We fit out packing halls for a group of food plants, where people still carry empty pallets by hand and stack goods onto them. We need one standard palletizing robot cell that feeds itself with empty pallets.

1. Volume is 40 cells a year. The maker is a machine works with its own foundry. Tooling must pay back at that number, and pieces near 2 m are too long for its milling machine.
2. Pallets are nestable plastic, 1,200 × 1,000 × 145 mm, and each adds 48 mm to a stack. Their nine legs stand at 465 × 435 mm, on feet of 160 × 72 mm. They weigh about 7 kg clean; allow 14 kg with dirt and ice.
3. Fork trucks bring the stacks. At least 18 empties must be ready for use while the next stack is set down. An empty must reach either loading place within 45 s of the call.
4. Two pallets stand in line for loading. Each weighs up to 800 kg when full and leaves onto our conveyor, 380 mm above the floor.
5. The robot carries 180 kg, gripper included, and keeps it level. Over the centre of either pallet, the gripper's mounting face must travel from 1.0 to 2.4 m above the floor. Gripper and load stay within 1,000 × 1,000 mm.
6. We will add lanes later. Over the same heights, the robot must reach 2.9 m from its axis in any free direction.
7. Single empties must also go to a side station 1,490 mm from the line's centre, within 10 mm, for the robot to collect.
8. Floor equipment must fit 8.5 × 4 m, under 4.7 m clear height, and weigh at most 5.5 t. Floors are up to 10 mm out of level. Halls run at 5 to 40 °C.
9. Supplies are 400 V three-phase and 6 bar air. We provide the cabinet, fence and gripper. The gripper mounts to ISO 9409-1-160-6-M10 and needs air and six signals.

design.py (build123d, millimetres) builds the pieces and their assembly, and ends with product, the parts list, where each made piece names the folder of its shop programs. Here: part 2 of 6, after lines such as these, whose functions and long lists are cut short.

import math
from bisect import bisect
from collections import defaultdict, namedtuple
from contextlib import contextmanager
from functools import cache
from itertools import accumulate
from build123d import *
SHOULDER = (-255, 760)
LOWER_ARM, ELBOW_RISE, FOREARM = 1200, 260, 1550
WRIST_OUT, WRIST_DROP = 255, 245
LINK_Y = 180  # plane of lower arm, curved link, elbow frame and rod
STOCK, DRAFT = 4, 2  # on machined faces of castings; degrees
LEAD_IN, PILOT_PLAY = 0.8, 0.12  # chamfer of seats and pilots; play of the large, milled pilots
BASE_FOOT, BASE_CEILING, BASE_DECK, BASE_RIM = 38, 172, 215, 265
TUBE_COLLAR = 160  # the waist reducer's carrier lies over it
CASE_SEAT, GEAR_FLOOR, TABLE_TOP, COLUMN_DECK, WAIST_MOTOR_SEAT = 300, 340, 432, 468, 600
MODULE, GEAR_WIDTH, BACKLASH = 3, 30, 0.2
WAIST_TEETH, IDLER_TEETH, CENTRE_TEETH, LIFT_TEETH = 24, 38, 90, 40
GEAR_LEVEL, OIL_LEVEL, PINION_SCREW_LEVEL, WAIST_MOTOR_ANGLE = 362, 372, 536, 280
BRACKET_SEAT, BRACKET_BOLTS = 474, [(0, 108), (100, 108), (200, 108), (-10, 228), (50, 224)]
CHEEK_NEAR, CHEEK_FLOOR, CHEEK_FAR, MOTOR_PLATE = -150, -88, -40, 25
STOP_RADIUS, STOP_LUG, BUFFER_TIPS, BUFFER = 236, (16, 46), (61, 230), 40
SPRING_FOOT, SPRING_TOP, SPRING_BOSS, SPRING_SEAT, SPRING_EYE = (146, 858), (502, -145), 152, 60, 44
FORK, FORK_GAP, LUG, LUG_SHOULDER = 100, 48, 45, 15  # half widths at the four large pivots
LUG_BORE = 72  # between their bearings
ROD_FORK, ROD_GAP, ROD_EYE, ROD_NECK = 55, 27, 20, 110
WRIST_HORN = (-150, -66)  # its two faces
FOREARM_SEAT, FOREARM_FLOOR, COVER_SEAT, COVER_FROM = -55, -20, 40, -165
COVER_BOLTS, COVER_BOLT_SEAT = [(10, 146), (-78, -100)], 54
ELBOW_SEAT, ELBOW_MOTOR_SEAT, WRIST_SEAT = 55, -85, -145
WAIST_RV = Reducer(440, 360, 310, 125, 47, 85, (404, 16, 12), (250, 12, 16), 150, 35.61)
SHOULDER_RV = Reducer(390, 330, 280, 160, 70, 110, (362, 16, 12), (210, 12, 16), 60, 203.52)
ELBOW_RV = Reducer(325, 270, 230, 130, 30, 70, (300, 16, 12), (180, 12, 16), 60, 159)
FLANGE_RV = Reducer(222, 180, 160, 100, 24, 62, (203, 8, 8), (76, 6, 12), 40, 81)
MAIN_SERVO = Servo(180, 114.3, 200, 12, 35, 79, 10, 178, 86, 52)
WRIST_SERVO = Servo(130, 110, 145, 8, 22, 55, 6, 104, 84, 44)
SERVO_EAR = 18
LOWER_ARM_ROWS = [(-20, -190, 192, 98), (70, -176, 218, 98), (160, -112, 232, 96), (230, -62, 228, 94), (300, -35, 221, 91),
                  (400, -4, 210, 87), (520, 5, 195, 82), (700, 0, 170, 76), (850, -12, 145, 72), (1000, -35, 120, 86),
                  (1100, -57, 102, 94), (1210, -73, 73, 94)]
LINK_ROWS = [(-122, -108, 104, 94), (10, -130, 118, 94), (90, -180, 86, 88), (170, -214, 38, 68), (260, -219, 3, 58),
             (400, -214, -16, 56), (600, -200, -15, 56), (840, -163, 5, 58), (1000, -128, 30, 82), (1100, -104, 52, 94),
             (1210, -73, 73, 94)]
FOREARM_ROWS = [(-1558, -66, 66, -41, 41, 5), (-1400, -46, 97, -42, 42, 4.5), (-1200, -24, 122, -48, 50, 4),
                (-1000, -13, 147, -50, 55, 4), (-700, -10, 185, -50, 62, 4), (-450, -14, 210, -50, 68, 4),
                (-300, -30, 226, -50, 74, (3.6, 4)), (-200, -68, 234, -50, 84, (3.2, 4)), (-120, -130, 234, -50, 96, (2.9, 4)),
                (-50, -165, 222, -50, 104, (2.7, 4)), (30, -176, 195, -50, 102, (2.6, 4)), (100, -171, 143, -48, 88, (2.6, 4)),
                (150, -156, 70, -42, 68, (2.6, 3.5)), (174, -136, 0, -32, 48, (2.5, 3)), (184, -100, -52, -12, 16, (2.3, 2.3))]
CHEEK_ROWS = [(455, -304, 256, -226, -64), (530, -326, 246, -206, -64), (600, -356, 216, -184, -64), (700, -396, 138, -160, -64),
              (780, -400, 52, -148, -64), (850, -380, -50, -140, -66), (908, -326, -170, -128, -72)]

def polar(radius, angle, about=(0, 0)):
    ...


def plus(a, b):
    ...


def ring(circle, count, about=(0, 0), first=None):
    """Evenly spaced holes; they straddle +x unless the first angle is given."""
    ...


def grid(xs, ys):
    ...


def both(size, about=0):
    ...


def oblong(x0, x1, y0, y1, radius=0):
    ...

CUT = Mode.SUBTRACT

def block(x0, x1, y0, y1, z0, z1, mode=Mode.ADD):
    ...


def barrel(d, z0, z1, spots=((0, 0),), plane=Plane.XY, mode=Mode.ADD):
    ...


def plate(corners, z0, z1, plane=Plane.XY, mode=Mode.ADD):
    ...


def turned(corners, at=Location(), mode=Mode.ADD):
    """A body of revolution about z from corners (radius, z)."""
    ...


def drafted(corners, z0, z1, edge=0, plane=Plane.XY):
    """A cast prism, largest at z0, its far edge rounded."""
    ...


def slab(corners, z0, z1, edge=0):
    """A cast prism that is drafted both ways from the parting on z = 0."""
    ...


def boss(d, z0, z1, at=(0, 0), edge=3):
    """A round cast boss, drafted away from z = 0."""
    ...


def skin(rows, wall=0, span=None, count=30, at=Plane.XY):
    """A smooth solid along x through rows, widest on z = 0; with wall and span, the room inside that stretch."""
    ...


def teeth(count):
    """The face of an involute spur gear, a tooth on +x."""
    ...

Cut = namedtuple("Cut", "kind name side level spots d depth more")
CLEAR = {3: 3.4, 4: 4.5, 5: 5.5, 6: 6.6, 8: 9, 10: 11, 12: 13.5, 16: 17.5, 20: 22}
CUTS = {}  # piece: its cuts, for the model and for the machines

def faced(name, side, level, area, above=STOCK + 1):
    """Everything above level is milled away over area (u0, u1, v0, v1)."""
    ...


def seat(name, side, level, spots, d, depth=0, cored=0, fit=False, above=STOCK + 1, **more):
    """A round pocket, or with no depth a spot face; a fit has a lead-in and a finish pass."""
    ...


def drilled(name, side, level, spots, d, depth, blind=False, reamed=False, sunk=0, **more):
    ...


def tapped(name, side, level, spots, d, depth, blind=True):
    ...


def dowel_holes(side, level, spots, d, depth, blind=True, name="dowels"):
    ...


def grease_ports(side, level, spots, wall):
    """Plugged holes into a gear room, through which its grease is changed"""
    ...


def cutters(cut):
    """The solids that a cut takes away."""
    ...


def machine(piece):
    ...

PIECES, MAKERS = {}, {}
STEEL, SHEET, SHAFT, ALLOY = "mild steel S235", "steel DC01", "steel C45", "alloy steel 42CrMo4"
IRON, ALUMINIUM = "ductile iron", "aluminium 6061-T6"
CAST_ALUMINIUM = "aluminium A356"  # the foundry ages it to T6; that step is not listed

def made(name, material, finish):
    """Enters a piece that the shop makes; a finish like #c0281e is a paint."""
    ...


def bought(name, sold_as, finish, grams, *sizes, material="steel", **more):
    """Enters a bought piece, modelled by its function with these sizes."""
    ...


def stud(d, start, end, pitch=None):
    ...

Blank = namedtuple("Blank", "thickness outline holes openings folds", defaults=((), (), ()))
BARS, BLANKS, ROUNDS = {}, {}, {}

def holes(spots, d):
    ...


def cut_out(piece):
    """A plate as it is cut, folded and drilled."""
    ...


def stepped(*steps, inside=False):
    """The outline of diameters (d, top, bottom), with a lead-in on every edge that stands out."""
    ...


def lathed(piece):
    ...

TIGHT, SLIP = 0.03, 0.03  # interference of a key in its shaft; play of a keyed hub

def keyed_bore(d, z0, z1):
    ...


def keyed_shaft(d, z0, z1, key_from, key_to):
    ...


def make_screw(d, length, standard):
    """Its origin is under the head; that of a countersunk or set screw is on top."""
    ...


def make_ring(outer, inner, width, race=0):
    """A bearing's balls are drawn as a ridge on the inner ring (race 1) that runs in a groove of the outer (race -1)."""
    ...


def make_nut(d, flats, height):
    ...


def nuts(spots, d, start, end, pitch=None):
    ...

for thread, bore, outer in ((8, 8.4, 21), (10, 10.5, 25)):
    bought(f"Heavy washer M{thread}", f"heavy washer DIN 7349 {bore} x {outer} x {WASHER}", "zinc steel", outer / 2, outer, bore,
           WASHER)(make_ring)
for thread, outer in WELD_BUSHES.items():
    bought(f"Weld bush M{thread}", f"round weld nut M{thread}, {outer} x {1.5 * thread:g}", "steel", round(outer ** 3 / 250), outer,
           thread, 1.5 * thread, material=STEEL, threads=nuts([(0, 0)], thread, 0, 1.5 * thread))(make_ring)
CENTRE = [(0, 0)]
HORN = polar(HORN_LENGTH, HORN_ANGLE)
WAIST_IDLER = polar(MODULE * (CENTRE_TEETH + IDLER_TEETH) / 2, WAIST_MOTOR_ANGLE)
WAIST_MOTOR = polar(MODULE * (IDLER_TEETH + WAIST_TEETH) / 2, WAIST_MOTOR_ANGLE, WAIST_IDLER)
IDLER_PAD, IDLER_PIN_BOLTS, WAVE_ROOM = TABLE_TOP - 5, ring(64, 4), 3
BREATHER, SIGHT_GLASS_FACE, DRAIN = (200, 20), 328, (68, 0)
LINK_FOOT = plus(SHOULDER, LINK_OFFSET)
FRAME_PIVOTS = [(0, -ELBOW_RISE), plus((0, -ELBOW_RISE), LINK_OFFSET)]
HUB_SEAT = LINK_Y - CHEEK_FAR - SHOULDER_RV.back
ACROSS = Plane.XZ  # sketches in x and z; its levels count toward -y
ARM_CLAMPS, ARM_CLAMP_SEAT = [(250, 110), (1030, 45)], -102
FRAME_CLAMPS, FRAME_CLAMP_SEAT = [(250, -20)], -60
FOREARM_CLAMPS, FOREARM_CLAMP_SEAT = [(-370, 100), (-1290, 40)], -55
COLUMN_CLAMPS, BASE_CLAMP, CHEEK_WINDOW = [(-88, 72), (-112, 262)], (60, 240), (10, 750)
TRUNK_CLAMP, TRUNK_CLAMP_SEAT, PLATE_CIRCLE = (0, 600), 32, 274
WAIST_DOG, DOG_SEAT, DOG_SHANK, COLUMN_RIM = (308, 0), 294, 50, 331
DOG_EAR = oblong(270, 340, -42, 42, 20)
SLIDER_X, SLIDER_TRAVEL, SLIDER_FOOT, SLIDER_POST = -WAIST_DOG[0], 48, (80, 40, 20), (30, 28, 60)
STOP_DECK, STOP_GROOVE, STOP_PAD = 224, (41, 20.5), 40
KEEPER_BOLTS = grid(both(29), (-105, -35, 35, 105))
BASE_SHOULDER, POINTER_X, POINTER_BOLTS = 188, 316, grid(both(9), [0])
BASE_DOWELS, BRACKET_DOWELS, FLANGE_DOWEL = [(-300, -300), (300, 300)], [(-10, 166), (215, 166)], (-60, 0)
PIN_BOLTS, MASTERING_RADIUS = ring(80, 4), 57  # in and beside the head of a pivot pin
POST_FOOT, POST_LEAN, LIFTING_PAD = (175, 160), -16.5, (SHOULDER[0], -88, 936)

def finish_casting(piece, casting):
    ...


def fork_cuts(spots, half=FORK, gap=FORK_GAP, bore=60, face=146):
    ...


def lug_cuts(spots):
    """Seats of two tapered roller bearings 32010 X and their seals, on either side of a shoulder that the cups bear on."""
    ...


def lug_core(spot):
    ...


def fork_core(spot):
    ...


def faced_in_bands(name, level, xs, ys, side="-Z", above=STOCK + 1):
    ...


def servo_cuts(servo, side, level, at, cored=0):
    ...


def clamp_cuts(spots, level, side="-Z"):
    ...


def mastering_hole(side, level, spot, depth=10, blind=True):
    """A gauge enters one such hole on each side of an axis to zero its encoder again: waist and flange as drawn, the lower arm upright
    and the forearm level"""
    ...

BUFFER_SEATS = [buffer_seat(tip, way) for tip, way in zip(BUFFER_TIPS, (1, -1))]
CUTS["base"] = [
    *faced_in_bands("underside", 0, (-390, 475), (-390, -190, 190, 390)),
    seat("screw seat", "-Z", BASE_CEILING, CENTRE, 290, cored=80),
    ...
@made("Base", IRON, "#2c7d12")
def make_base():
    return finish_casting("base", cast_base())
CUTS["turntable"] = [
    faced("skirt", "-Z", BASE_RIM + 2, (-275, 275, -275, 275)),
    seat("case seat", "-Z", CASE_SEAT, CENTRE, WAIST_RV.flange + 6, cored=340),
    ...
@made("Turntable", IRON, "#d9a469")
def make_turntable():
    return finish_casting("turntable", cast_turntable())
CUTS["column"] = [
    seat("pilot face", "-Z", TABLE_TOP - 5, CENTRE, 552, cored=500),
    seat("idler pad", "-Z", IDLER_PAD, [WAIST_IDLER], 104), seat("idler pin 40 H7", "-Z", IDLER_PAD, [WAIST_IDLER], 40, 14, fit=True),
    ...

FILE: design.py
@cache
def cast_column():
    under = TABLE_TOP - 5 - STOCK
    upright = Plane((0, -104, 0), x_dir=(0, 0, 1), z_dir=(0, 1, 0))
    rows = [(z, x0, x1, y0 + 104, y1 + 104, (5, 2.4)) for z, x0, x1, y0, y1 in CHEEK_ROWS]
    axle = ACROSS.location * Pos(*SHOULDER)
    near, far = STOCK - CHEEK_NEAR, -CHEEK_FAR - 5 - STOCK
    with BuildPart() as outer:
        turned([(0, under), (COLUMN_RIM, under), (COLUMN_RIM - 2, COLUMN_DECK, 5), (0, COLUMN_DECK)])
        add(skin(rows, count=12, at=upright))
        turned([(0, WAIST_MOTOR_SEAT - 2), (130, WAIST_MOTOR_SEAT - 2), (148, 690), (152, 900), (0, 900)], Pos(*WAIST_MOTOR), CUT)
        turned([(0, far), (158, far), (174, far + 14, 10), (174, near - 26, 20), (152, near), (0, near)], axle)
        plate([(-200, 460), (246, 460), (234, 866, 36), (152, 866, 36), (150, 807), (62, 807, 10), (0, 916, 20), (-200, 916)], 66, 96,
              ACROSS)
        add(boss(44, 920, LIFTING_PAD[2] + STOCK, LIFTING_PAD[:2]))
        barrel(56, 90, 102, [(192, 828)], ACROSS)
        turned([(0, under), (134, under), (132, 501), (130, 503), (127, WAIST_MOTOR_SEAT + STOCK), (0, WAIST_MOTOR_SEAT + STOCK)],
               Pos(*WAIST_MOTOR))
        add([boss(22, under, 501, polar(130, angle, WAIST_MOTOR)) for angle in both(36, 270)])
        add(drafted(DOG_EAR, under, COLUMN_DECK - 1, 4))
        add(boss(108, 460, 568, (252, -72), 6))
        add(boss(122, 460, BRACKET_SEAT))
        add(drafted([(-42, 82, 15), (250, 82, 15), (246, 214, 15), (160, 274, 15), (-42, 274, 15)], 460, BRACKET_SEAT + STOCK))
        add([boss(50, 460, BRACKET_SEAT + STOCK, spot) for spot in COLUMN_CLAMPS])
        for place, (y0, y1) in zip(BUFFER_SEATS, ((-24, 90), (-90, 24))):
            plate(oblong(-28, 28, y0, y1, 8), -40, 0, place)
    with BuildPart() as room:
        add(skin(rows, 22, (472, 660), 8, upright))
        barrel(330, 0, 300, [SHOULDER], ACROSS, CUT)
        barrel(368, 134, 300, [SHOULDER], ACROSS, CUT)  # the wall round the motor plate's recess
        turned([(0, under), (118, under), (118, 540), (170, 620), (170, 700), (0, 700)], Pos(*WAIST_MOTOR), CUT)
        add(boss(62, under - 40, 545, (252, -72)))
        turned([(0, under - 40), (250, under - 40), (252, under), (250, TABLE_TOP + 6, 5), (48, TABLE_TOP + 6), (46, 520), (0, 520)])
        turned([(0, under - 40), (94, under - 40), (96, under), (94, 560, 15), (51, 560), (48, 640), (0, 640)], Pos(*WAIST_MOTOR))
        plate([(-205, 400), (-205, 470), (-270, 490, 10), (-270, 570, 20), (-130, 625, 30), (-98, 700, 30), (-98, 790, 15),
               (-48, 790, 15),
               (-34, 712, 20), (60, 690, 30), (150, 610, 30), (170, 400)], 84, 128, ACROSS)
        turned([(0, under), (46, under), (48, COLUMN_DECK - 4, 6), (0, COLUMN_DECK - 4)], Pos(*WAIST_IDLER), CUT)
    with BuildPart() as bore:
        turned([(0, far - 30), (36, far - 30), (36, STOCK - CHEEK_FLOOR), (117, STOCK - CHEEK_FLOOR), (117, near), (168, near),
                (168, near + 50), (0, near + 50)], axle)
        barrel(54, 40, near + 50, [CHEEK_WINDOW], ACROSS)
    return outer.part, [room.part, *bore.part.solids()]


BUFFER_HOLE = tapped("buffer stud", "+Z", 0, CENTRE, 10, 20)


@made("Column", IRON, "#e3ad72")
def make_column():
    with BuildPart() as part:
        add(finish_casting("column", cast_column()))
        add([place.location * cutters(BUFFER_HOLE)[0] for place in BUFFER_SEATS], mode=CUT)
    return part.part


PIECES["Column"]["threads"] += [{**stud(10, tuple(p.origin), tuple(p.origin - p.z_dir * 20)), "male": False} for p in BUFFER_SEATS]

# The links are drawn as seen from the side: x along them, z toward the viewer, the parting on z = 0.
BRACKET_HOLES, BRACKET_DOWEL_HOLES = ([(x, LINK_Y - y) for x, y in spots] for spots in (BRACKET_BOLTS, BRACKET_DOWELS))
SPRING_PILLAR = plus(SPRING_FOOT, (-6, -13))  # its wall is thickest where the spring pushes, and clears the curved link


def spring_cuts(spot):
    return [seat("spring boss", "+Z", SPRING_BOSS, [spot], 120),
            seat("spring pin 35 H7", "+Z", SPRING_BOSS, [spot], 35, SPRING_SEAT, fit=True)]


CUTS["link_bracket"] = [
    *lug_cuts([LINK_FOOT]), *spring_cuts(SPRING_FOOT), *clamp_cuts([TRUNK_CLAMP], TRUNK_CLAMP_SEAT, "+Z"),
    mastering_hole("-Z", -LUG, plus(LINK_FOOT, (0, MASTERING_RADIUS))),
    faced("foot", "-Y", BRACKET_SEAT, (-45, 255, -100, 100), 7),
    tapped("foot screws", "-Y", BRACKET_SEAT, BRACKET_HOLES, 16, 36, False), dowel_holes("-Y", BRACKET_SEAT, BRACKET_DOWEL_HOLES, 12, 18)]


@cache
def cast_link_bracket():
    sole = BRACKET_SEAT - STOCK
    with BuildPart() as outer:
        add(slab([(-36, 480), (244, 480), (236, 850, 80), (272, 990, 20), (215, 1066, 20), (105, 1030, 60), (-36, 845, 60)], -26, 26))
        add(slab(oblong(-38, 247, sole - 1.5, BRACKET_SEAT + 35.5, 6), -96, 96))
        plate([(260, -28), (260, -110), (140, -110)], -520, -460, ACROSS, CUT)
        for side in (-1, 1):
            add(drafted(oblong(0, 204, 540, 770, 30), side * 27, side * 12, 8), mode=CUT)
        add(boss(138, -LUG - STOCK, LUG + STOCK, LINK_FOOT))
        add(boss(48, 5, TRUNK_CLAMP_SEAT + STOCK, TRUNK_CLAMP))
        turned([(0, 20), (64, 20), (64, 26), (48, 26, 10), (43, SPRING_BOSS + STOCK, 3), (0, SPRING_BOSS + STOCK)], Pos(*SPRING_PILLAR))
    return outer.part, [lug_core(LINK_FOOT), boss(48, -70, SPRING_BOSS - SPRING_SEAT - 14, SPRING_PILLAR),
                        boss(28, 60, SPRING_BOSS - 30, SPRING_FOOT)]


@made("Link bracket", IRON, "#e3ad72")
def make_link_bracket():
    return finish_casting("link_bracket", cast_link_bracket())


def fork_gap(x0, x1, half=FORK_GAP, across=(-130, 130)):
    return slab(oblong(x0, x1, *across, 12), -half, half)


def window(x, y, length, width, z0, z1):
    """The print of a core, which leaves an oval window in a wall."""
    return drafted(oblong(x - length / 2, x + length / 2, y - width / 2, y + width / 2, width / 2 - 2), z0, z1)


# The harness goes in and out through windows (x, y, outer face), each with a flat bead round it for a rubber trim
ARM_WINDOWS, FOREARM_WINDOWS = [(420, 105, -90), (870, 65, -81)], [(-560, 80, -55), (-1100, 55, -55)]
CABLE_WINDOW, BEAD = (150, 62), 24


def round_window(by):
    length, width = CABLE_WINDOW
    return oblong(*both(length / 2 + by), *both(width / 2 + by), width / 2 + by - 2)


def beads(windows):
    return [Pos(spot) * drafted(round_window(8), BEAD, 0) for spot in windows]


def cable_windows(windows):
    return [window(x, y, *CABLE_WINDOW, z + BEAD + 20, z - 50) for x, y, z in windows]


HUB_FLAT = 166  # it lets the curved link pass until the forward buffer is squeezed by half
CUTS["lower_arm"] = [
    *fork_cuts([(LOWER_ARM, 0)], face=156), *clamp_cuts(ARM_CLAMPS, ARM_CLAMP_SEAT), *grease_ports("-Z", -30, [(-110, 0)], 25),
    seat("hub face", "+Z", HUB_SEAT, CENTRE, 400, cored=310),
    seat("case pilot", "+Z", HUB_SEAT, CENTRE, SHOULDER_RV.pilot + PILOT_PLAY, 54, cored=310, fit=True),
    tapped("case screws", "+Z", HUB_SEAT, ring(*SHOULDER_RV.case_bolts[:2]), 12, 24)]


@cache
def cast_lower_arm():
    with BuildPart() as outer:
        add(skin(LOWER_ARM_ROWS))
        add(boss(404, -104, HUB_SEAT + STOCK, edge=6))
        add(boss(158, -FORK - STOCK, FORK + STOCK, (LOWER_ARM, 0)))
        add(drafted([(*polar(r, a), 12) for r, a in zip((222, 266, 266, 222), sorted(STOP_LUG * 2))], 50, 262, 3))
        add(drafted([(330, 16, 9), (520, 34, 300), (800, 26, 300), (1040, -10, 9), (1044, 14, 9), (800, 50, 300), (520, 58, 300),
                     (328, 40, 9)], 30, 93, 5))
        add(drafted([(345, 14, 6), (345, 34, 6), (300, 32, 12), (256, 146, 200), (212, 204, 6), (196, 192, 6), (238, 138, 200),
                     (286, 10, 30)],
                    30, 100, 4))
        add(drafted([(362, 14, 12), (418, 20, 12), (418, 92, 24), (362, 84, 24)], 40, 98, 4))
        add(drafted([(778, 14, 12), (838, 10, 12), (832, 84, 24), (778, 94, 24)], 40, 98, 4))
        add([boss(48, ARM_CLAMP_SEAT - STOCK, -66, spot) for spot in ARM_CLAMPS])
        add(beads(ARM_WINDOWS))
        turned([(0, -105), (152, -105), (146, -30, 20), (0, -30)], mode=CUT)
    with BuildPart() as room:
        add(skin(LOWER_ARM_ROWS, 13, (70, 1035), 18))
        barrel(376, -120, 120, mode=CUT)
        add(beads(ARM_WINDOWS), mode=CUT)
        add(cable_windows(ARM_WINDOWS))
    with BuildPart() as gear_room:
        add(boss(322, -5, 160, edge=0))
        plate(oblong(-180, 16 - HUB_FLAT, -20, 48, 5), -120, 120, Plane.YZ, CUT)
    with BuildPart() as relief:
        plate([(-240, -120), (-HUB_FLAT, -120), (-HUB_FLAT, 57, 26), (-194, 57), (-194, 80, 4), (-240, 80)], -130, 130, Plane.YZ)
        add(slab(oblong(-150, 150, -270, -206, 10), -125, 90))
    return outer.part, [room.part, gear_room.part, relief.part, fork_core((LOWER_ARM, 0)), fork_gap(LOWER_ARM - 135, LOWER_ARM + 130)]


@made("Lower arm", IRON, "#14807a")
def make_lower_arm():
    return finish_casting("lower_arm", cast_lower_arm())


CUTS["curved_link"] = [*fork_cuts([(0, 0), (LOWER_ARM, 0)], face=156), *spring_cuts(SPRING_TOP),
                       mastering_hole("-Z", -FORK, (MASTERING_RADIUS, 0), FORK - FORK_GAP, False)]


LINK_BOSSES, LINK_BOSS_TOP = [(228, -178), (298, -178)], 66


@cache
def cast_curved_link():
    with BuildPart() as outer:
        add(skin([(-120, -40, 40, 80), (-104, -74, 70, 90), (-60, -104, 104, 94), *LINK_ROWS[1:]], count=40))
        add(boss(158, -FORK - STOCK, FORK + STOCK, (LOWER_ARM, 0)))
        plate([(-130, -100), (-115, -100), (-119, 0), (-115, 100), (-130, 100)], -120, 120, ACROSS, CUT)
        add(boss(150, -FORK - STOCK, FORK + STOCK))
        turned([(0, 0), (64, 0), (62, 58), (50, 80, 60), (47, SPRING_BOSS + STOCK, 3), (0, SPRING_BOSS + STOCK)],
               Pos(*SPRING_TOP) * Rot(0, 0, 77))
        add(drafted([(420, -66, 9), (620, -68, 300), (830, -50, 300), (960, -28, 9), (957, -4, 9), (830, -26, 300), (620, -44, 300),
                     (420, -42, 9)], 20, 76, 5))
        add(drafted([(578, -118, 22), (630, -132, 22), (630, -36, 10), (578, -36, 10)], 20, 80, 4))
        add(drafted([(808, -112, 22), (860, -96, 22), (860, -16, 10), (808, -22, 10)], 20, 80, 4))
        add(drafted(oblong(963, 993, -112, -40, 13), 40, 86, 3))
        add([boss(34, 20, LINK_BOSS_TOP, spot) for spot in LINK_BOSSES])
    with BuildPart() as room:
        add(skin(LINK_ROWS, 14, (168, 1008), 14))  # the wall behind the top fork feeds its far cheek in the mould
        # The spring's boss goes on as a tube to the far wall, and is one with the side wall
        plate(oblong(*both(52, SPRING_TOP[0]), -260, SPRING_TOP[1] + 52, 50), -60, 60, mode=CUT)
        barrel(28, -SPRING_TOP[1] - 70, -SPRING_TOP[1], [(SPRING_TOP[0], 0)], ACROSS)  # ties the tube's core to the main one
        add([boss(46, -100, SPRING_BOSS - SPRING_SEAT - 14, SPRING_TOP), boss(28, 60, SPRING_BOSS - 30, SPRING_TOP)])
        add([window(*spot, 110, 60, -10, -120) for spot in ((320, -112), (760, -90))])
    foot_gap = slab([(-170, -260, 12), (140, -260, 12), (140, -36, 12), (205, -36, 12), (205, 170, 12), (-170, 170, 12)], -FORK_GAP,
                    FORK_GAP)
    return outer.part, [room.part, fork_core((0, 0)), foot_gap,
                        fork_core((LOWER_ARM, 0)), fork_gap(LOWER_ARM - 165, LOWER_ARM + 130, across=(-170, 130))]


@made("Curved link", CAST_ALUMINIUM, "#6c4474")
def make_curved_link():
    return finish_casting("curved_link", cast_curved_link())


CUTS["elbow_frame"] = [
    *lug_cuts(FRAME_PIVOTS), *fork_cuts([HORN], ROD_FORK, ROD_GAP, 38, 98), *clamp_cuts(FRAME_CLAMPS, FRAME_CLAMP_SEAT),
    seat("case seat", "+Z", ELBOW_SEAT, CENTRE, 346, cored=250),
    seat("case pilot", "+Z", ELBOW_SEAT, CENTRE, ELBOW_RV.pilot + PILOT_PLAY, 64, cored=250, fit=True),
    tapped("case screws", "+Z", ELBOW_SEAT, ring(*ELBOW_RV.case_bolts[:2]), 12, 28),
    seat("servo seat", "-Z", ELBOW_MOTOR_SEAT, CENTRE, 330, cored=96),
    *servo_cuts(MAIN_SERVO, "-Z", ELBOW_MOTOR_SEAT, (0, 0), 96), *grease_ports("-Z", ELBOW_MOTOR_SEAT, [(-104, 40), (104, -40)], 35)]
POST_SEAT = Plane((*POST_FOOT, 0), x_dir=(*polar(1, POST_LEAN), 0), z_dir=(*polar(1, POST_LEAN + 90), 0))
POST_HOLES = tapped("post screws", "+Z", 0, [(62, 0), (108, 0)], 8, 18)
FRAME_WEB = 20  # between its two pockets


@cache
def cast_elbow_frame():
    outline = [(-372, 302, 20), (-404, 226, 20), (-168, 92, 60), (-150, -120, 40), (-64, -222, 30), (-40, -300, 20), (44, -290, 20),
               (74, -222, 100), (172, -90, 120), (480, -82, 20), (492, 52, 20)]
    with BuildPart() as outer:
        add(slab(outline, -25, 25, 8))
        for side in (-1, 1):
            add(drafted([(192, -58, 14), (262, -58, 14), (372, 56, 10), (186, 108, 16)], side * 26, side * FRAME_WEB / 2, 6), mode=CUT)
        add(slab([(-358, 294, 10), (-390, 224, 10), (-252, 146, 14), (-262, 268, 14)], -50, 50, 6))
        add([boss(d, 5, height, spot) for d, height, spot in ((84, 54, (-262, 205)), (30, 36, (-202, 232)), (58, 32, (190, 95)),
                                                              (44, 28, (300, 58)))])
        add(boss(346, ELBOW_MOTOR_SEAT - STOCK, ELBOW_SEAT + STOCK, edge=6))
        add([boss(138, -LUG - STOCK, LUG + STOCK, spot) for spot in FRAME_PIVOTS])
        add(boss(98, -ROD_FORK - STOCK, ROD_FORK + STOCK, HORN))
        add(slab([(-146, -186, 8), (-84, -224, 8), (-40, -150, 8), (-110, -120, 8)], -30, 30, 5))
        add(slab([(-135, 215), (-75, 240, 60), (64, 240, 30), (108, 150), (86, 150), (52, 222, 14), (-30, 222, 8), (-30, 185)], -12,
                 12))  # lifting eye
        add([boss(48, FRAME_CLAMP_SEAT - STOCK, -5, spot) for spot in FRAME_CLAMPS])
        add(Pos(*POST_FOOT) * Rot(0, 0, POST_LEAN) * slab(oblong(-40, 130, -30, 0, 4), -28, 28))
    with BuildPart() as room:
        turned([(0, -130), (47, -130), (50, -50), (128, -50, 10), (131, 0), (128, 100), (0, 100)])
    pocket = slab(oblong(-277, -229, 176, 228, 22), -80, 30, 6)  # it cores out the boss behind the horn
    return outer.part, [room.part, pocket, *map(lug_core, FRAME_PIVOTS),
                        slab([(-470, 360, 12), (-470, 120, 12), (-284, 120, 12), (-316, 360, 12)], -ROD_GAP, ROD_GAP)]


@made("Elbow frame", CAST_ALUMINIUM, "#fbf8ae")
def make_elbow_frame():
    with BuildPart() as part:
        add(finish_casting("elbow_frame", cast_elbow_frame()))
        add([POST_SEAT.location * hole for hole in cutters(POST_HOLES)], mode=CUT)
    return part.part


PIECES["Elbow frame"]["threads"] += [{**stud(8, *(tuple(POST_SEAT.from_local_coords((*s, z))) for z in (0, -POST_HOLES.depth))),
                                      "male": False}
                                     for s in POST_HOLES.spots]

CUTS["forearm"] = [
    *lug_cuts([(-FOREARM, 0)]), *clamp_cuts(FOREARM_CLAMPS, FOREARM_CLAMP_SEAT), mastering_hole("-Z", -LUG, (-FOREARM, MASTERING_RADIUS)),
    seat("hub face", "-Z", FOREARM_SEAT - 5, CENTRE, 272),
    seat("carrier pilot", "-Z", FOREARM_SEAT - 5, CENTRE, ELBOW_RV.face + PILOT_PLAY, 5, fit=True),
    faced("cover seat", "+Z", COVER_SEAT, (COVER_FROM, 200, -190, 240)),
    seat("screw seat", "+Z", FOREARM_FLOOR, CENTRE, 208),
    tapped("cover screws", "+Z", COVER_SEAT, COVER_BOLTS, 8, 18),
    drilled("carrier screws", "+Z", FOREARM_FLOOR, ring(*ELBOW_RV.carrier_bolts[:2]), CLEAR[16], FOREARM_FLOOR - FOREARM_SEAT)]


FOREARM_PADS = [(-1310, 38, 50), (-610, 108, 68)]  # middles of the two raised pads on the near side


@cache
def forearm_skin():
    return skin(FOREARM_ROWS, count=56)


@cache
def cast_forearm():
    with BuildPart() as outer:
        add(forearm_skin())
        plate([(COVER_FROM, COVER_SEAT + STOCK), (220, COVER_SEAT + STOCK), (220, 130), (COVER_FROM - 3, 130)], -260, 200, ACROSS, CUT)
        add(drafted([(-396, 50, 44), (-206, 34, 12), (-192, 166, 30), (-390, 152, 44)], 90, 65), mode=CUT)
        add(drafted(oblong(-258, -214, 48, 112, 6), 60, 73, 2))
        add([drafted(oblong(x - 14, x + 14, y - 36, y + 36, 12), 34, z, 2) for x, y, z in FOREARM_PADS])
        add(boss(140, -LUG - STOCK, LUG + STOCK, (-FOREARM, 0)))
        add(boss(268, FOREARM_SEAT - 5 - STOCK, -20))
        add([boss(48, FOREARM_CLAMP_SEAT - STOCK, -30, spot) for spot in FOREARM_CLAMPS])
        add(beads(FOREARM_WINDOWS))
    with BuildPart() as room:
        add(skin([(*r[:4], min(r[4], 66), r[5]) for r in FOREARM_ROWS], 11, (-1485, -185), 16))
        add([boss(36, -60, -28, spot, 0) for spot in FOREARM_CLAMPS], mode=CUT)
        add(slab(oblong(-860, -700, 36, 128, 44), -100, 100))
        add(beads(FOREARM_WINDOWS), mode=CUT)
        add(cable_windows(FOREARM_WINDOWS))
    with BuildPart() as head:
        add(slab([(-152, -70, 20), (-66, -138, 60), (40, -150, 80), (136, -134, 30), (150, -20, 60), (96, 112, 90), (0, 180, 90),
                  (-152, 208, 20)], FOREARM_FLOOR + STOCK, 80))
        add([boss(40, -30, 90, spot) for spot in COVER_BOLTS], mode=CUT)
    return outer.part, [room.part, head.part, lug_core((-FOREARM, 0))]


@made("Forearm", CAST_ALUMINIUM, "#ec1846")
def make_forearm():
    return finish_casting("forearm", cast_forearm())


# The heads of the reducer's screws would sink into the aluminium: a steel ring spreads their load
CLAMP_RING = 10
BLANKS["clamp_ring"] = Blank(CLAMP_RING, oblong(-103, 103, -103, 103, 103), [(0, 0, 150)])
CUTS["clamp_ring"] = [drilled("screws", "+Z", CLAMP_RING, ring(*ELBOW_RV.carrier_bolts[:2]), CLEAR[16], CLAMP_RING)]


@made("Clamp ring", SHAFT, "steel")
def make_clamp_ring():
    return cut_out("clamp_ring")


CUTS["elbow_cover"] = [
    *faced_in_bands("joint face", COVER_SEAT, (COVER_FROM - 5, 200), (-190, -60, 110, 240)),
    seat("screw seats", "+Z", COVER_BOLT_SEAT, COVER_BOLTS, 28, above=42),
    drilled("screws", "-Z", COVER_SEAT, COVER_BOLTS, CLEAR[8], COVER_BOLT_SEAT - COVER_SEAT)]


@cache
def cast_elbow_cover():
    under = COVER_SEAT - STOCK
    with BuildPart() as room:
        add(skin(FOREARM_ROWS, 12, (COVER_FROM + 8, 135), 10))
        block(-200, 200, -250, 250, -80, under - 20, CUT)
        barrel(48, 0, 120, COVER_BOLTS, mode=CUT)
    with BuildPart() as outer:
        add(forearm_skin())
        plate([(COVER_FROM + 1, under), (220, under), (220, 130), (COVER_FROM + 4, 130)], -260, 200, ACROSS, Mode.INTERSECT)
        add(boss(100, under, 84, (114, -92)))
        add(drafted(oblong(-62, 2, -36, 32, 12), 95, 106, 2))
        add(drafted([(-158, 8, 6), (-68, -18, 6), (-76, 132, 6), (-158, 130, 6)], 80, 104, 2))
    return outer.part, [room.part]


@made("Elbow cover", CAST_ALUMINIUM, "#e01040")
def make_elbow_cover():
    return finish_casting("elbow_cover", cast_elbow_cover())


FLANGE_AXIS = (-WRIST_OUT, 0)
WRIST_CLAMPS = [(-200, 44)]
TOOL_OUTLET, OUTLET_BOLTS = (-328, -52), grid(both(24), [0])  # air and signals for the gripper
CUTS["wrist"] = [
    *fork_cuts(CENTRE, face=158), *clamp_cuts(WRIST_CLAMPS, WRIST_HORN[0]),
    mastering_hole("-Z", -FORK, (0, MASTERING_RADIUS), FORK - FORK_GAP, False), mastering_hole("-Z", -117, (-WRIST_OUT, WRIST_SEAT + 14)),
    *grease_ports("-Z", WRIST_HORN[0] + 6, [(-260, -44), (-140, -70)], 28),
    seat("outlet pad", "-Z", WRIST_HORN[0], [TOOL_OUTLET], 72),
    tapped("outlet screws", "-Z", WRIST_HORN[0], [plus(TOOL_OUTLET, s) for s in OUTLET_BOLTS], 5, 12),
    seat("horn face", "-Z", WRIST_HORN[0], [HORN], 96), seat("horn face", "+Z", WRIST_HORN[1], [HORN], 96),
    seat("rod pin bore", "+Z", WRIST_HORN[1], [HORN], 38, WRIST_HORN[1] - WRIST_HORN[0] + 1, 20, fit=True),
    seat("servo seat", "+Y", 0, [FLANGE_AXIS], 162, cored=90), *servo_cuts(WRIST_SERVO, "+Y", 0, FLANGE_AXIS, 90),
    seat("case seat", "-Y", WRIST_SEAT, [FLANGE_AXIS], 240, cored=160),
    seat("case pilot", "-Y", WRIST_SEAT, [FLANGE_AXIS], FLANGE_RV.pilot + PILOT_PLAY, 42, cored=160, fit=True),
    tapped("case screws", "-Y", WRIST_SEAT, ring(*FLANGE_RV.case_bolts[:2], FLANGE_AXIS), 8, 20)]


@cache
def cast_wrist():
    upright = Pos(-WRIST_OUT, 0, 0) * Rot(-90, 0, 0)
    horn = [(-372, -90, 20), (-92, -90, 20), (-92, 100, 16), (-230, 156, 200), (-344, 296, 20), (-408, 250, 20), (-372, 110, 150)]
    with BuildPart() as outer:
        turned([(0, WRIST_SEAT - STOCK), (116, WRIST_SEAT - STOCK), (117, -105), (131, -4, 4), (80, -4), (79, STOCK), (0, STOCK)],
               upright)
        add(slab(oblong(-304, -98, -106, -5, 10), -134, 134, 5))
        add(slab([(-220, -103, 10), (-60, -103, 40), (20, -74, 10), (0, 78, 10), (-70, 66, 40), (-172, 20, 10), (-172, -10),
                  (-220, -10, 10)], -99, 99))
        add(boss(160, -FORK - STOCK, FORK + STOCK))
        add(drafted([(-164, 2, 4), (-80, 22, 4), (-80, 36, 4), (-164, 16, 4)], 90, 103, 2))
        add(drafted(horn, -98, WRIST_HORN[0] + 6, 8))
        add(drafted([(-350, 140, 8), (-280, 190, 8), (-354, 208, 8)], -97, -108, 3), mode=CUT)
        add([boss(48, WRIST_HORN[0] - STOCK, -120, spot) for spot in WRIST_CLAMPS])
        add(boss(64, WRIST_HORN[0] - STOCK, -120, TOOL_OUTLET))
        add(boss(94, WRIST_HORN[0] - STOCK, WRIST_HORN[1] + STOCK, HORN))
    with BuildPart() as room:
        turned([(0, -190), (85, -190), (85, -36, 12), (48, -36), (48, 40), (0, 40)], upright)
        add(slab(oblong(-284, -116, -86, -30, 10), -116, 112))
    way = drafted(oblong(-358, -250, 10, 84, 16), -80, -170)  # for the servo's cables
    return outer.part, [room.part, way, fork_core((0, 0)), boss(30, -185, -40, HORN, 0),
                        slab([(-96, -150, 12), (130, -150, 12), (130, 130, 12), (-185, 130, 12), (-185, 6), (-96, 6)], -FORK_GAP,
                             FORK_GAP)]


@made("Wrist", CAST_ALUMINIUM, "#124673")
def make_wrist():
    return finish_casting("wrist", cast_wrist())


# ---------------------------------------------------------------- drives of the arm
def sockets_of(servo):
    """Mouths of the power and the encoder socket on a servo's terminal box."""
    x, y = (0.35 * servo.flange + 6) * (1 if servo is MAIN_SERVO else -1), -servo.flange / 2 - 20
    return (x, y, servo.length - 74), (x, y, servo.length - 46)

def make_servo_stator(servo):
    """Flange on z = 0, the shaft toward -z."""
    half, notch = servo.flange / 2, polar(servo.circle / 2, 45)[0] - servo.screw - 2
    with BuildPart() as part:
        plate(oblong(-half, half, -half, half, servo.screw), 0, SERVO_EAR)
        for turn in (0, 90):
            plate(oblong(-half, half, -notch, notch, 6), SERVO_EAR, servo.length, Plane.XY.rotated((0, 0, turn)))
        barrel(servo.pilot, -3, 0)
        plate(oblong(-0.35 * servo.flange, 0.35 * servo.flange, -half - 38, -half + 4, 3), servo.length - 92, servo.length - 34)
        for (x, y, z), d in zip(sockets_of(servo), (23 if servo is MAIN_SERVO else 17, 12)):
            barrel(d, *sorted((0, x)), [(y, z)], Plane.YZ)
        barrel(CLEAR[servo.screw], 0, SERVO_EAR, ring(servo.circle, 4), mode=CUT)
        barrel(servo.shaft + 0.06, -3, servo.length, mode=CUT)
        barrel(half + 1.5, 20, servo.length - 44, mode=CUT)
        barrel(1.3 * half, servo.length - 38, servo.length - 8, mode=CUT)
    return part.part


def make_servo_rotor(servo):
    with BuildPart() as part:
        keyed_shaft(servo.shaft, -servo.reach, servo.length + 12, 28 - servo.reach, -12)
        barrel(servo.flange / 2, 20.2, servo.length - 44.2)
        barrel(servo.screw, -servo.reach, 2.25 * servo.screw - servo.reach, mode=CUT)
    return part.part


def make_servo_encoder(servo):
    r = servo.encoder / 2
    with BuildPart() as part:
        plate(oblong(-r, r, -r, r, 8), 0, 10)
        turned([(0, 10), (r - 1, 10), (r - 2, servo.cap, 5), (0, servo.cap)])
        barrel(servo.shaft + 0.06, 0, 13, mode=CUT)
    return part.part


for title, sizes, kilos, colour, rating in (
        ("Main", MAIN_SERVO, (15, 6.5, 2.8, 0.5), "#e3ad72",
         "6 kW 400 V 14 A, 38 N m rated at 1500 rpm, 100 N m peak, 3500 rpm at most"),
        ("Wrist", WRIST_SERVO, (4.6, 1.7, 1.2, 0.4), "#124673",
         "1.3 kW 400 V 5 A, 8.3 N m rated at 1500 rpm, 24 N m peak, 4000 rpm at most")):
    unit = f"AC servo motor {rating}, with 24 V spring brake and multi-turn absolute encoder"
    bought(f"{title} servo stator", unit, colour + " paint", 1000 * kilos[0], sizes)(make_servo_stator)
    bought(f"{title} servo rotor", unit, "steel", 1000 * kilos[1], sizes,
           threads=nuts(CENTRE, sizes.screw, -sizes.reach, 2.25 * sizes.screw - sizes.reach))(make_servo_rotor)
    bought(f"{title} servo brake", unit, "blackened steel", 1000 * kilos[2], 0.65 * sizes.flange, sizes.shaft + 0.06, 30)(make_ring)
    bought(f"{title} servo encoder", unit, colour + " paint", 1000 * kilos[3], sizes)(make_servo_encoder)


OIL_WAYS = ring(WAIST_RV.bore, 6)


def make_reducer_case(rv):
    """The pin ring with its flange and the shield that bears the input gear; z = 0 is the carrier's face."""
    circle, count, screw = rv.case_bolts
    with BuildPart() as part:
        turned([*stepped((rv.pilot, rv.length, rv.back), (rv.flange, rv.back, rv.front), (rv.pilot, rv.front, 8)), (0, 8),
                (0, rv.length)])
        barrel(rv.face + 0.1, 0, rv.length - 5, mode=CUT)
        barrel(rv.bore, 0, rv.length, mode=CUT)
        barrel(rv.face + 12.1, 19.9, rv.length - 19.9, mode=CUT)
        barrel(screw if rv is WAIST_RV else CLEAR[screw], rv.front, rv.back, ring(circle, count), mode=CUT)
        if rv is WAIST_RV:
            barrel(8, 0, rv.length, OIL_WAYS, mode=CUT)
    return part.part


def make_reducer_carrier(rv):
    circle, count, screw = rv.carrier_bolts
    with BuildPart() as part:
        turned([*stepped((rv.face, rv.length - 6, 0)), (0, 0), (0, rv.length - 6)])
        barrel(rv.face + 12, 20, rv.length - 20)
        barrel(rv.bore, 0, rv.length, mode=CUT)
        barrel(screw, 0, 26, ring(circle, count), mode=CUT)
        if rv is FLANGE_RV:
            barrel(10, 0, 12, [FLANGE_DOWEL], mode=CUT)
        if rv is WAIST_RV:
            barrel(8, 0, rv.length, OIL_WAYS, mode=CUT)
    return part.part


INPUT_WEB = SERVO_EAR  # one length of screw holds both the servo and its input gear


def make_input_gear(rv, servo, seat_level):
    """The long input gear that is keyed and screwed on the servo's shaft; the servo's flange lies at seat_level."""
    way = math.copysign(1, seat_level)
    floor, tip = seat_level - servo.reach * way, 10 if way > 0 else rv.length
    with BuildPart() as part:
        barrel(rv.bore - 0.1, *sorted((seat_level - 10 * way, tip)))
        keyed_bore(servo.shaft, *sorted((seat_level, floor)))
        barrel(CLEAR[servo.screw], *sorted((floor, tip)), mode=CUT)
        barrel(2 * servo.screw, *sorted((floor - INPUT_WEB * way, tip)), mode=CUT)
    return part.part


SLEEVE_TOP, SLEEVE_PILOT, SLEEVE_BOLTS = GEAR_LEVEL - BASE_DECK, 116, ring(133, 6)


def make_input_sleeve():
    with BuildPart() as part:
        barrel(WAIST_RV.bore - 0.1, 20, SLEEVE_TOP)
        barrel(SLEEVE_PILOT, SLEEVE_TOP, SLEEVE_TOP + 8)
        barrel(106, 0, SLEEVE_TOP + 8, mode=CUT)
        barrel(8, SLEEVE_TOP - 20, SLEEVE_TOP, SLEEVE_BOLTS, mode=CUT)
    return part.part


for title, sizes, model, kilos, colour, input_gear in (
        ("Waist", WAIST_RV, "RV-320C, hollow, 3136", (32, 43, 5), "#d9a469", None),
        ("Shoulder", SHOULDER_RV, "RV-700N, 7000", (38, 59, 5), "#14807a", (MAIN_SERVO, CHEEK_NEAR - MOTOR_PLATE - CHEEK_FAR)),
        ("Elbow", ELBOW_RV, "RV-500N, 4900", (21, 33, 3), "#fbf8ae", (MAIN_SERVO, LINK_Y - ELBOW_MOTOR_SEAT + FOREARM_SEAT)),
        ("Flange", FLANGE_RV, "RV-80E, 784", (5, 7, 1), "#124673", (WRIST_SERVO, FLANGE_RV.back - WRIST_SEAT))):
    unit = f"cycloidal reducer {sizes.ratio}:1 of the class {model} N m rated, with main bearings and lip seal"
    bought(f"{title} reducer case", unit, colour + " paint", 1000 * kilos[0], sizes,
           threads=nuts(ring(*sizes.case_bolts[:2]), 12, sizes.back, sizes.front) * (sizes is WAIST_RV))(make_reducer_case)
    bought(f"{title} reducer carrier", unit, "steel", 1000 * kilos[1], sizes,
           threads=nuts(ring(*sizes.carrier_bolts[:2]), sizes.carrier_bolts[2], 0, 26))(make_reducer_carrier)
    if input_gear:
        bought(f"{title} reducer input", unit, "steel", 1000 * kilos[2], sizes, *input_gear)(make_input_gear)
    else:
        bought(f"{title} reducer input", unit, "steel", 1000 * kilos[2],
               threads=nuts(SLEEVE_BOLTS, 8, SLEEVE_TOP, SLEEVE_TOP - 20))(make_input_sleeve)

# An idler bridges the way from the waist's servo, so that the centre gear is small enough to dip: its teeth reach 10 m/s
# The hob leaves FLANK_STOCK on each flank of these three gears. The gear cutter grinds it off after hardening, true to the ground
# bore and to DIN quality 6; that step is not listed
FLANK_STOCK = 0.08
HOUSING, HOUSING_SEAT = 2 * ROD_EYE, 61.99  # of a 3206 bearing, which lies between a shoulder and a circlip
ROD_RING = 11.9  # half that bearing's width
CIRCLIP_GROOVE = Cut("recess", "circlip groove DIN 472", "+Z", ROD_EYE + ROD_RING + 2.15, CENTRE, 65, 2.15, {"blind": False})


def tip_of(count):
    return MODULE * (count + 2)


def hobbed(piece, count, keyway=None):
    with BuildPart() as part:
        add(lathed(piece))
        extrude(Pos(0, 0, -50) * teeth(count), 300, mode=Mode.INTERSECT)
        if keyway:
            keyed_bore(35, *keyway)
    return part.part


PINION_TOP, PINION_JOURNAL = WAIST_MOTOR_SEAT - 10 - GEAR_LEVEL, GEAR_FLOOR - GEAR_LEVEL
PINION_KEYWAY = (PINION_TOP - 46, PINION_TOP)
IDLER_DROP, IDLER_FLANGE = IDLER_PAD - GEAR_LEVEL - ROD_EYE, 12  # the idler's pin hangs from the column
ROUNDS["centre_gear"] = (stepped((tip_of(CENTRE_TEETH), GEAR_WIDTH, 0)), stepped((SLEEVE_PILOT + SLIP, GEAR_WIDTH, 0), inside=True))
ROUNDS["idler_gear"] = (stepped((84, HOUSING, GEAR_WIDTH), (tip_of(IDLER_TEETH), GEAR_WIDTH, 0)),
                        stepped((HOUSING_SEAT, HOUSING, ROD_EYE - ROD_RING), (55, ROD_EYE - ROD_RING, 0), inside=True))
ROUNDS["idler_pin"] = (stepped((30.008, IDLER_DROP + ROD_RING - 0.5, IDLER_DROP - ROD_RING), (38, IDLER_DROP - ROD_RING, IDLER_FLANGE),
                               (84, IDLER_FLANGE, 0), (39.99, 0, -12)), [])
ROUNDS["waist_pinion"] = (
    stepped((56, PINION_TOP, GEAR_WIDTH), (tip_of(WAIST_TEETH), GEAR_WIDTH, 0), (31, 0, PINION_JOURNAL),
            (25.004, PINION_JOURNAL, PINION_JOURNAL - 15)),
    stepped((35, PINION_TOP, PINION_TOP - 69), (0, PINION_TOP - 69, 0), inside=True))
ROUNDS["lift_pinion"] = (stepped((60, 50, GEAR_WIDTH), (tip_of(LIFT_TEETH), GEAR_WIDTH, 0)), stepped((35, 50, 0), inside=True))
CUTS["centre_gear"] = [drilled("screws", "+Z", GEAR_WIDTH, SLEEVE_BOLTS, CLEAR[8], GEAR_WIDTH)]
CUTS["idler_gear"] = [CIRCLIP_GROOVE]
CUTS["idler_pin"] = [drilled("screws", "+Z", IDLER_FLANGE, IDLER_PIN_BOLTS, CLEAR[8], IDLER_FLANGE),
                     tapped("end screw", "+Z", IDLER_DROP + ROD_RING - 0.5, CENTRE, 10, 22)]
CUTS["waist_pinion"] = [tapped("set screw", "-X", -28, [(0, PINION_SCREW_LEVEL - GEAR_LEVEL)], 8, 11, False)]
CUTS["lift_pinion"] = [tapped("set screw", "-X", -30, [(0, 40)], 8, 13, False)]


@made("Centre gear", SHAFT, "steel")
def make_centre_gear():
    return hobbed("centre_gear", CENTRE_TEETH)


@made("Idler gear", ALLOY, "steel")
def make_idler_gear():
    return hobbed("idler_gear", IDLER_TEETH)


@made("Idler pin", SHAFT, "steel")
def make_idler_pin():
    return lathed("idler_pin")


@made("Waist pinion", ALLOY, "steel")
def make_waist_pinion():
    return hobbed("waist_pinion", WAIST_TEETH, PINION_KEYWAY)


@bought("Wave spring", "ball-bearing preload wave spring 51 x 42 x 0.6, free height 5, 130 N at 3", "blackened steel", 3,
        material="spring steel", flexible=True)
def make_wave_spring():
    """The servo's own bearing locates the pinion. The outer ring of its foot bearing slides in the turntable, on this spring"""
    rise = (WAVE_ROOM - 0.6) / 2 + 0.1
    rims = [Edge.make_spline([Vector(*polar(radius, angle), (WAVE_ROOM - 0.6) / 2 + rise * math.cos(math.radians(3 * angle)))
                              for angle in range(0, 360, 15)], periodic=True) for radius in (21, 25.5)]
    with BuildPart() as part:
        add(Solid.extrude(Face.make_surface_from_curves(*rims), (0, 0, 0.6)))
    return part.part


@bought("Sight glass", "oil sight glass M22 x 1.5, taper thread with sealant", "brass", 40, 22, 27, 22, 9, 0, material="brass",
        threads=[stud(22, (0, 0, 0), (0, 0, -12))])
@bought("Breather", "oil filler and breather plug M22 x 1.5 with baffle, filter and sealing ring", "brass", 70, 22, 27, 26, 30, 3,
        material="brass", threads=[stud(22, (0, 0, 0), (0, 0, -12))])
@bought("Drain pipe", "oil drain pipe M14 x 1, taper thread with sealant, 150 long, with screw cap", "zinc steel", 110, 14, 17, 14, 150, 0,
        threads=[stud(14, (0, 0, 0), (0, 0, -12))])
def make_oil_fitting(thread, flats, d, height, vent):
    with BuildPart() as part:
        add(make_nut(6, flats, 7))
        barrel(thread, -12, 0)
        barrel(d, 0, height)
        barrel(thread - 5, -12, height - 3, mode=CUT)
        if vent:
            barrel(vent, -d, d, [(0, height - 8)], ACROSS, CUT)
    return part.part


TUBE_LENGTH, BUSH_SEAT, BUSH_DEPTH = 273, 83, 24
TUBE_MOUTH = [(BUSH_SEAT / 2 + LEAD_IN, 0), (BUSH_SEAT / 2, LEAD_IN), (BUSH_SEAT / 2, BUSH_DEPTH), (40, BUSH_DEPTH)]
ROUNDS["cable_tube"] = (stepped((100, TUBE_LENGTH, 12), (TUBE_COLLAR + 0.08, 12, 0)),
                        [*((r, TUBE_LENGTH - z) for r, z in TUBE_MOUTH), *reversed(TUBE_MOUTH)])
CUTS["cable_tube"] = [drilled("oil drain", "-Z", 0, [DRAIN], 10, 12)]
# A flared bush in each end of the tube keeps the turning harness off its edges
ROUNDS["tube_bush"] = (stepped((88, 9, 0), (BUSH_SEAT + 0.15, 0, -22)), [(40, 9), (34, 2), (32, -6), (32, -14), (36, -22)])


@made("Tube bush", "acetal (POM)", "white plastic")
def make_tube_bush():
    return lathed("tube_bush")


@made("Cable tube", SHAFT, "steel")
def make_cable_tube():
    return lathed("cable_tube")


MOTOR_PLATE_D = 300
CUTS["motor_plate"] = [
    Cut("spigot", "joint face and pilot", "-Z", -5, CENTRE, 246, 5, {"outer": MOTOR_PLATE_D + 10}),
    seat("servo pilot", "+Z", MOTOR_PLATE, CENTRE, MAIN_SERVO.pilot + PILOT_PLAY / 2, 8, cored=96, fit=True, above=0),
    tapped("servo screws", "+Z", MOTOR_PLATE, ring(MAIN_SERVO.circle, 4), 12, 20),
    seat("screw heads", "+Z", MOTOR_PLATE, ring(PLATE_CIRCLE, 6), 18, 11, above=0),
    drilled("screws", "+Z", MOTOR_PLATE - 11, ring(PLATE_CIRCLE, 6), CLEAR[10], MOTOR_PLATE - 11),
    *grease_ports("+Z", MOTOR_PLATE, [(0, 106)], MOTOR_PLATE + 5)]
bought("Grease plug", "hexagon socket screw plug M10, coated with sealant", "zinc steel", 5, 10, 12, "ISO4026",
       threads=[stud(10, (0, 0, 0), (0, 0, -12))])(make_screw)


@made("Motor plate", STEEL, "#e3ad72")
def make_motor_plate():
    with BuildPart() as part:
        barrel(MOTOR_PLATE_D, -5, MOTOR_PLATE)
        barrel(100, -5, MOTOR_PLATE, mode=CUT)
        machine("motor_plate")
    return part.part


# ISO 9409-1-160-6-M10, its face on z = 0
FLANGE_THICKNESS, FLANGE_BORE = WRIST_DROP + WRIST_SEAT - FLANGE_RV.back, 47
ROUNDS["tool_flange"] = (stepped((176, FLANGE_THICKNESS + 4, 35), (210, 35, 0)),
                         stepped((FLANGE_RV.face + PILOT_PLAY / 2, FLANGE_THICKNESS + 4, FLANGE_THICKNESS),
                                 (FLANGE_BORE, FLANGE_THICKNESS, 20), (100, 20, 0), inside=True))
CUTS["tool_flange"] = [tapped("tool screws", "-Z", 0, ring(160, 6), 10, 18),
                       dowel_holes("-Z", 0, [(80, 0)], 10, 14, name="tool dowel"), dowel_holes("+Z", FLANGE_THICKNESS, [FLANGE_DOWEL],
                                                                                               10, 12),
                       mastering_hole("+Y", 105, (0, 18)),
                       drilled("carrier screws", "-Z", 20, ring(*FLANGE_RV.carrier_bolts[:2]), CLEAR[12], FLANGE_THICKNESS - 20)]


@made("Tool flange", SHAFT, "#7fb070")
def make_tool_flange():
    return lathed("tool_flange")


@bought("Sealing cap", f"gearbox end cap VK {FLANGE_BORE} x 7, a steel cup coated with NBR", "black rubber", 14, material="rubber NBR")
def make_sealing_cap():
    with BuildPart() as part:
        barrel(FLANGE_BORE + 0.2, 0, 7)
    return part.part


# ---------------------------------------------------------------- pivots, rod and gas spring
# Pin and cap enter the fork from its two sides and clamp the inner rings between them; z = 0 is the fork's middle. The pin's head lies on
# its cheek; the cap floats in the other, so that the screw's force goes through the rings alone.
PIN_HEAD, CAP_FLOAT = 6, 0.8


def pin_outline(head, seat_d, journal, tip, half, ring_half, reach):
    return stepped((tip - 0.04, reach, ring_half - 0.5), (journal + 0.015, ring_half - 0.5, -ring_half), (seat_d + 0.04, -ring_half, -half),
                   (head, -half, -half - PIN_HEAD)), []


def cap_outline(head, seat_d, tip, half, ring_half, reach):
    return (stepped((seat_d - 0.04, -ring_half, -half - CAP_FLOAT), (head, -half - CAP_FLOAT, -half - PIN_HEAD)),
            stepped((tip, -ring_half, -reach - 2), (0, -reach - 2, 0), inside=True))


CUP_WIDTH, CONE_WIDTH = 15.5, 20  # ISO 355 32010 X
PIVOT_RINGS, PIVOT_REACH, ROD_REACH = LUG_SHOULDER + CONE_WIDTH, 70, 35
HORN_PIN = LINK_Y + WRIST_HORN[1]
ROUNDS["pivot_pin"] = pin_outline(98, 60, 50, 40, FORK, PIVOT_RINGS, PIVOT_REACH)
ROUNDS["pivot_cap"] = cap_outline(86, 60, 40, FORK, PIVOT_RINGS, PIVOT_REACH)
ROUNDS["rod_pin"] = pin_outline(62, 38, 30, 24, ROD_FORK, ROD_RING, ROD_REACH)
ROUNDS["rod_cap"] = cap_outline(62, 38, 24, ROD_FORK, ROD_RING, ROD_REACH)
ROUNDS["horn_pin"] = (stepped((30.015, ROD_RING - 0.5, -ROD_RING), (38.04, -ROD_RING, -HORN_PIN), (62, -HORN_PIN, -HORN_PIN - 6)), [])
ROUNDS["spring_pin"] = (stepped((35.05, SPRING_EYE + 2, -SPRING_SEAT)), [])
ROUNDS["spring_cap"] = (stepped((56, 6, 0)), [])
# The spacer between the cones sets the preload: it is ground 0.03 shorter than the gap measured with its own pair of bearings.
# Its collar centres it in the lug's shoulder to 0.5, within the lead-in of the pin's journal.
ROUNDS["bearing_spacer"] = (stepped((58, 2 * LUG_SHOULDER, 2 * LUG_SHOULDER - 5), (LUG_BORE - 1, 2 * LUG_SHOULDER - 5, 5), (58, 5, 0)),
                            stepped((50.1, 2 * LUG_SHOULDER, 0), inside=True))
ROUNDS["waist_dog"] = (stepped((34, 50, 0), (30.04, 0, -DOG_SHANK)), [])
CUTS["pivot_pin"] = [tapped("screw", "+Z", PIVOT_REACH, CENTRE, 16, 30),
                     drilled("head screws", "-Z", -FORK - PIN_HEAD, PIN_BOLTS, CLEAR[8], PIN_HEAD)]
CUTS["pivot_cap"] = [drilled("screw", "-Z", -FORK - PIN_HEAD, CENTRE, CLEAR[16], FORK + 4 - PIVOT_REACH)]
CUTS["rod_pin"] = [tapped("screw", "+Z", ROD_REACH, CENTRE, 10, 22)]
CUTS["rod_cap"] = [drilled("screw", "-Z", -ROD_FORK - PIN_HEAD, CENTRE, CLEAR[10], ROD_FORK + 4 - ROD_REACH)]
CUTS["horn_pin"] = [tapped("screw", "+Z", ROD_RING - 0.5, CENTRE, 10, 22)]
CUTS["spring_pin"] = [tapped("screw", "+Z", SPRING_EYE + 2, CENTRE, 10, 22)]
CUTS["spring_cap"] = [drilled("screw", "+Z", 6, CENTRE, CLEAR[10], 6)]


@made("Pivot pin", ALLOY, "steel")
def make_pivot_pin():
    return lathed("pivot_pin")


@made("Pivot cap", ALLOY, "#14807a")
def make_pivot_cap():
    return lathed("pivot_cap")


@made("Rod pin", ALLOY, "#fbf8ae")
def make_rod_pin():
    return lathed("rod_pin")


@made("Rod cap", ALLOY, "#fbf8ae")
def make_rod_cap():
    return lathed("rod_cap")


@made("Horn pin", ALLOY, "#124673")
def make_horn_pin():
    return lathed("horn_pin")


@made("Spring pin", ALLOY, "steel")
def make_spring_pin():
    return lathed("spring_pin")


@made("Spring cap", SHAFT, "#6c4474")
def make_spring_cap():
    return lathed("spring_cap")


@made("Bearing spacer", SHAFT, "steel")
def make_bearing_spacer():
    return lathed("bearing_spacer")


@made("Waist dog", SHAFT, "#e3ad72")
def make_waist_dog():
    return lathed("waist_dog")


# The slider lies on its side: x along its groove, y up from its sole. The keeper laps over its foot on both sides of the post.
SLIDER_TOP, SLIDER_LAP, KEEPER = SLIDER_FOOT[2] + SLIDER_POST[2], (SLIDER_FOOT[1] - SLIDER_POST[1]) / 2, 8
SLIDER_HALF = [(SLIDER_FOOT[0] / 2, 0, 2), (SLIDER_FOOT[0] / 2, SLIDER_FOOT[2], 2), (SLIDER_POST[0] / 2, SLIDER_FOOT[2], 8),
               (SLIDER_POST[0] / 2, SLIDER_TOP, 3)]
BLANKS["stop_slider"] = Blank(SLIDER_FOOT[1], [*SLIDER_HALF, *((-x, y, r) for x, y, r in reversed(SLIDER_HALF))])
CUTS["stop_slider"] = [*(faced("post", side, level, (-42, 42, SLIDER_FOOT[2], SLIDER_FOOT[2] + 80), 7)
                         for side, level in (("+Z", SLIDER_FOOT[1] - SLIDER_LAP), ("-Z", SLIDER_LAP))),
                       tapped("plunger", "-Y", 0, [(31, 8)], 8, SLIDER_FOOT[2], False)]
BLANKS["stop_keeper"] = Blank(KEEPER, oblong(-36.5, 36.5, -134, 134, 14),
                              openings=[oblong(*both(SLIDER_POST[1] / 2 + 1), *both(SLIDER_TRAVEL + SLIDER_FOOT[0] / 2), 3)])
CUTS["stop_keeper"] = [drilled("screws", "+Z", KEEPER, KEEPER_BOLTS, CLEAR[8], KEEPER)]
BLANKS["zero_pointer"] = Blank(3, [(-16, -9, 3), (16, -9, 3), (16, 80), (0, 116, 1), (-16, 80)], holes(POINTER_BOLTS, CLEAR[5]),
                               folds=[(12, 90)])


@made("Stop slider", SHAFT, "#2c7d12")
def make_stop_slider():
    return cut_out("stop_slider")


@made("Stop keeper", STEEL, "#2c7d12")
def make_stop_keeper():
    return cut_out("stop_keeper")


@made("Zero pointer", STEEL, "#202020")
def make_zero_pointer():
    return cut_out("zero_pointer")


bought("Stop pad", "polyurethane spring 40 x 20, bore 13.5, 90 Shore A", "#b98650 plastic", 27, STOP_PAD, 13.5, SLIDER_FOOT[2],
       material="TPU")(make_ring)


@bought("Ball plunger", "spring plunger with ball M8 x 16, 30 N", "blackened steel", 4, threads=[stud(8, (0, 0, -1), (0, 0, -17))])
def make_ball_plunger():
    """It lifts the slider against its keeper, so that it stays where the dog leaves it"""
    with BuildPart() as part:
        turned([(0, -17), (4, -17), (4, -1), (2, -1), (0.8, 0.1), (0, 0.1)])
    return part.part


PIVOT_BEARING, RACE = "tapered roller bearing 32010 X, 50 x 80 x 20", [(32.9, 0), (37.3, CUP_WIDTH)]
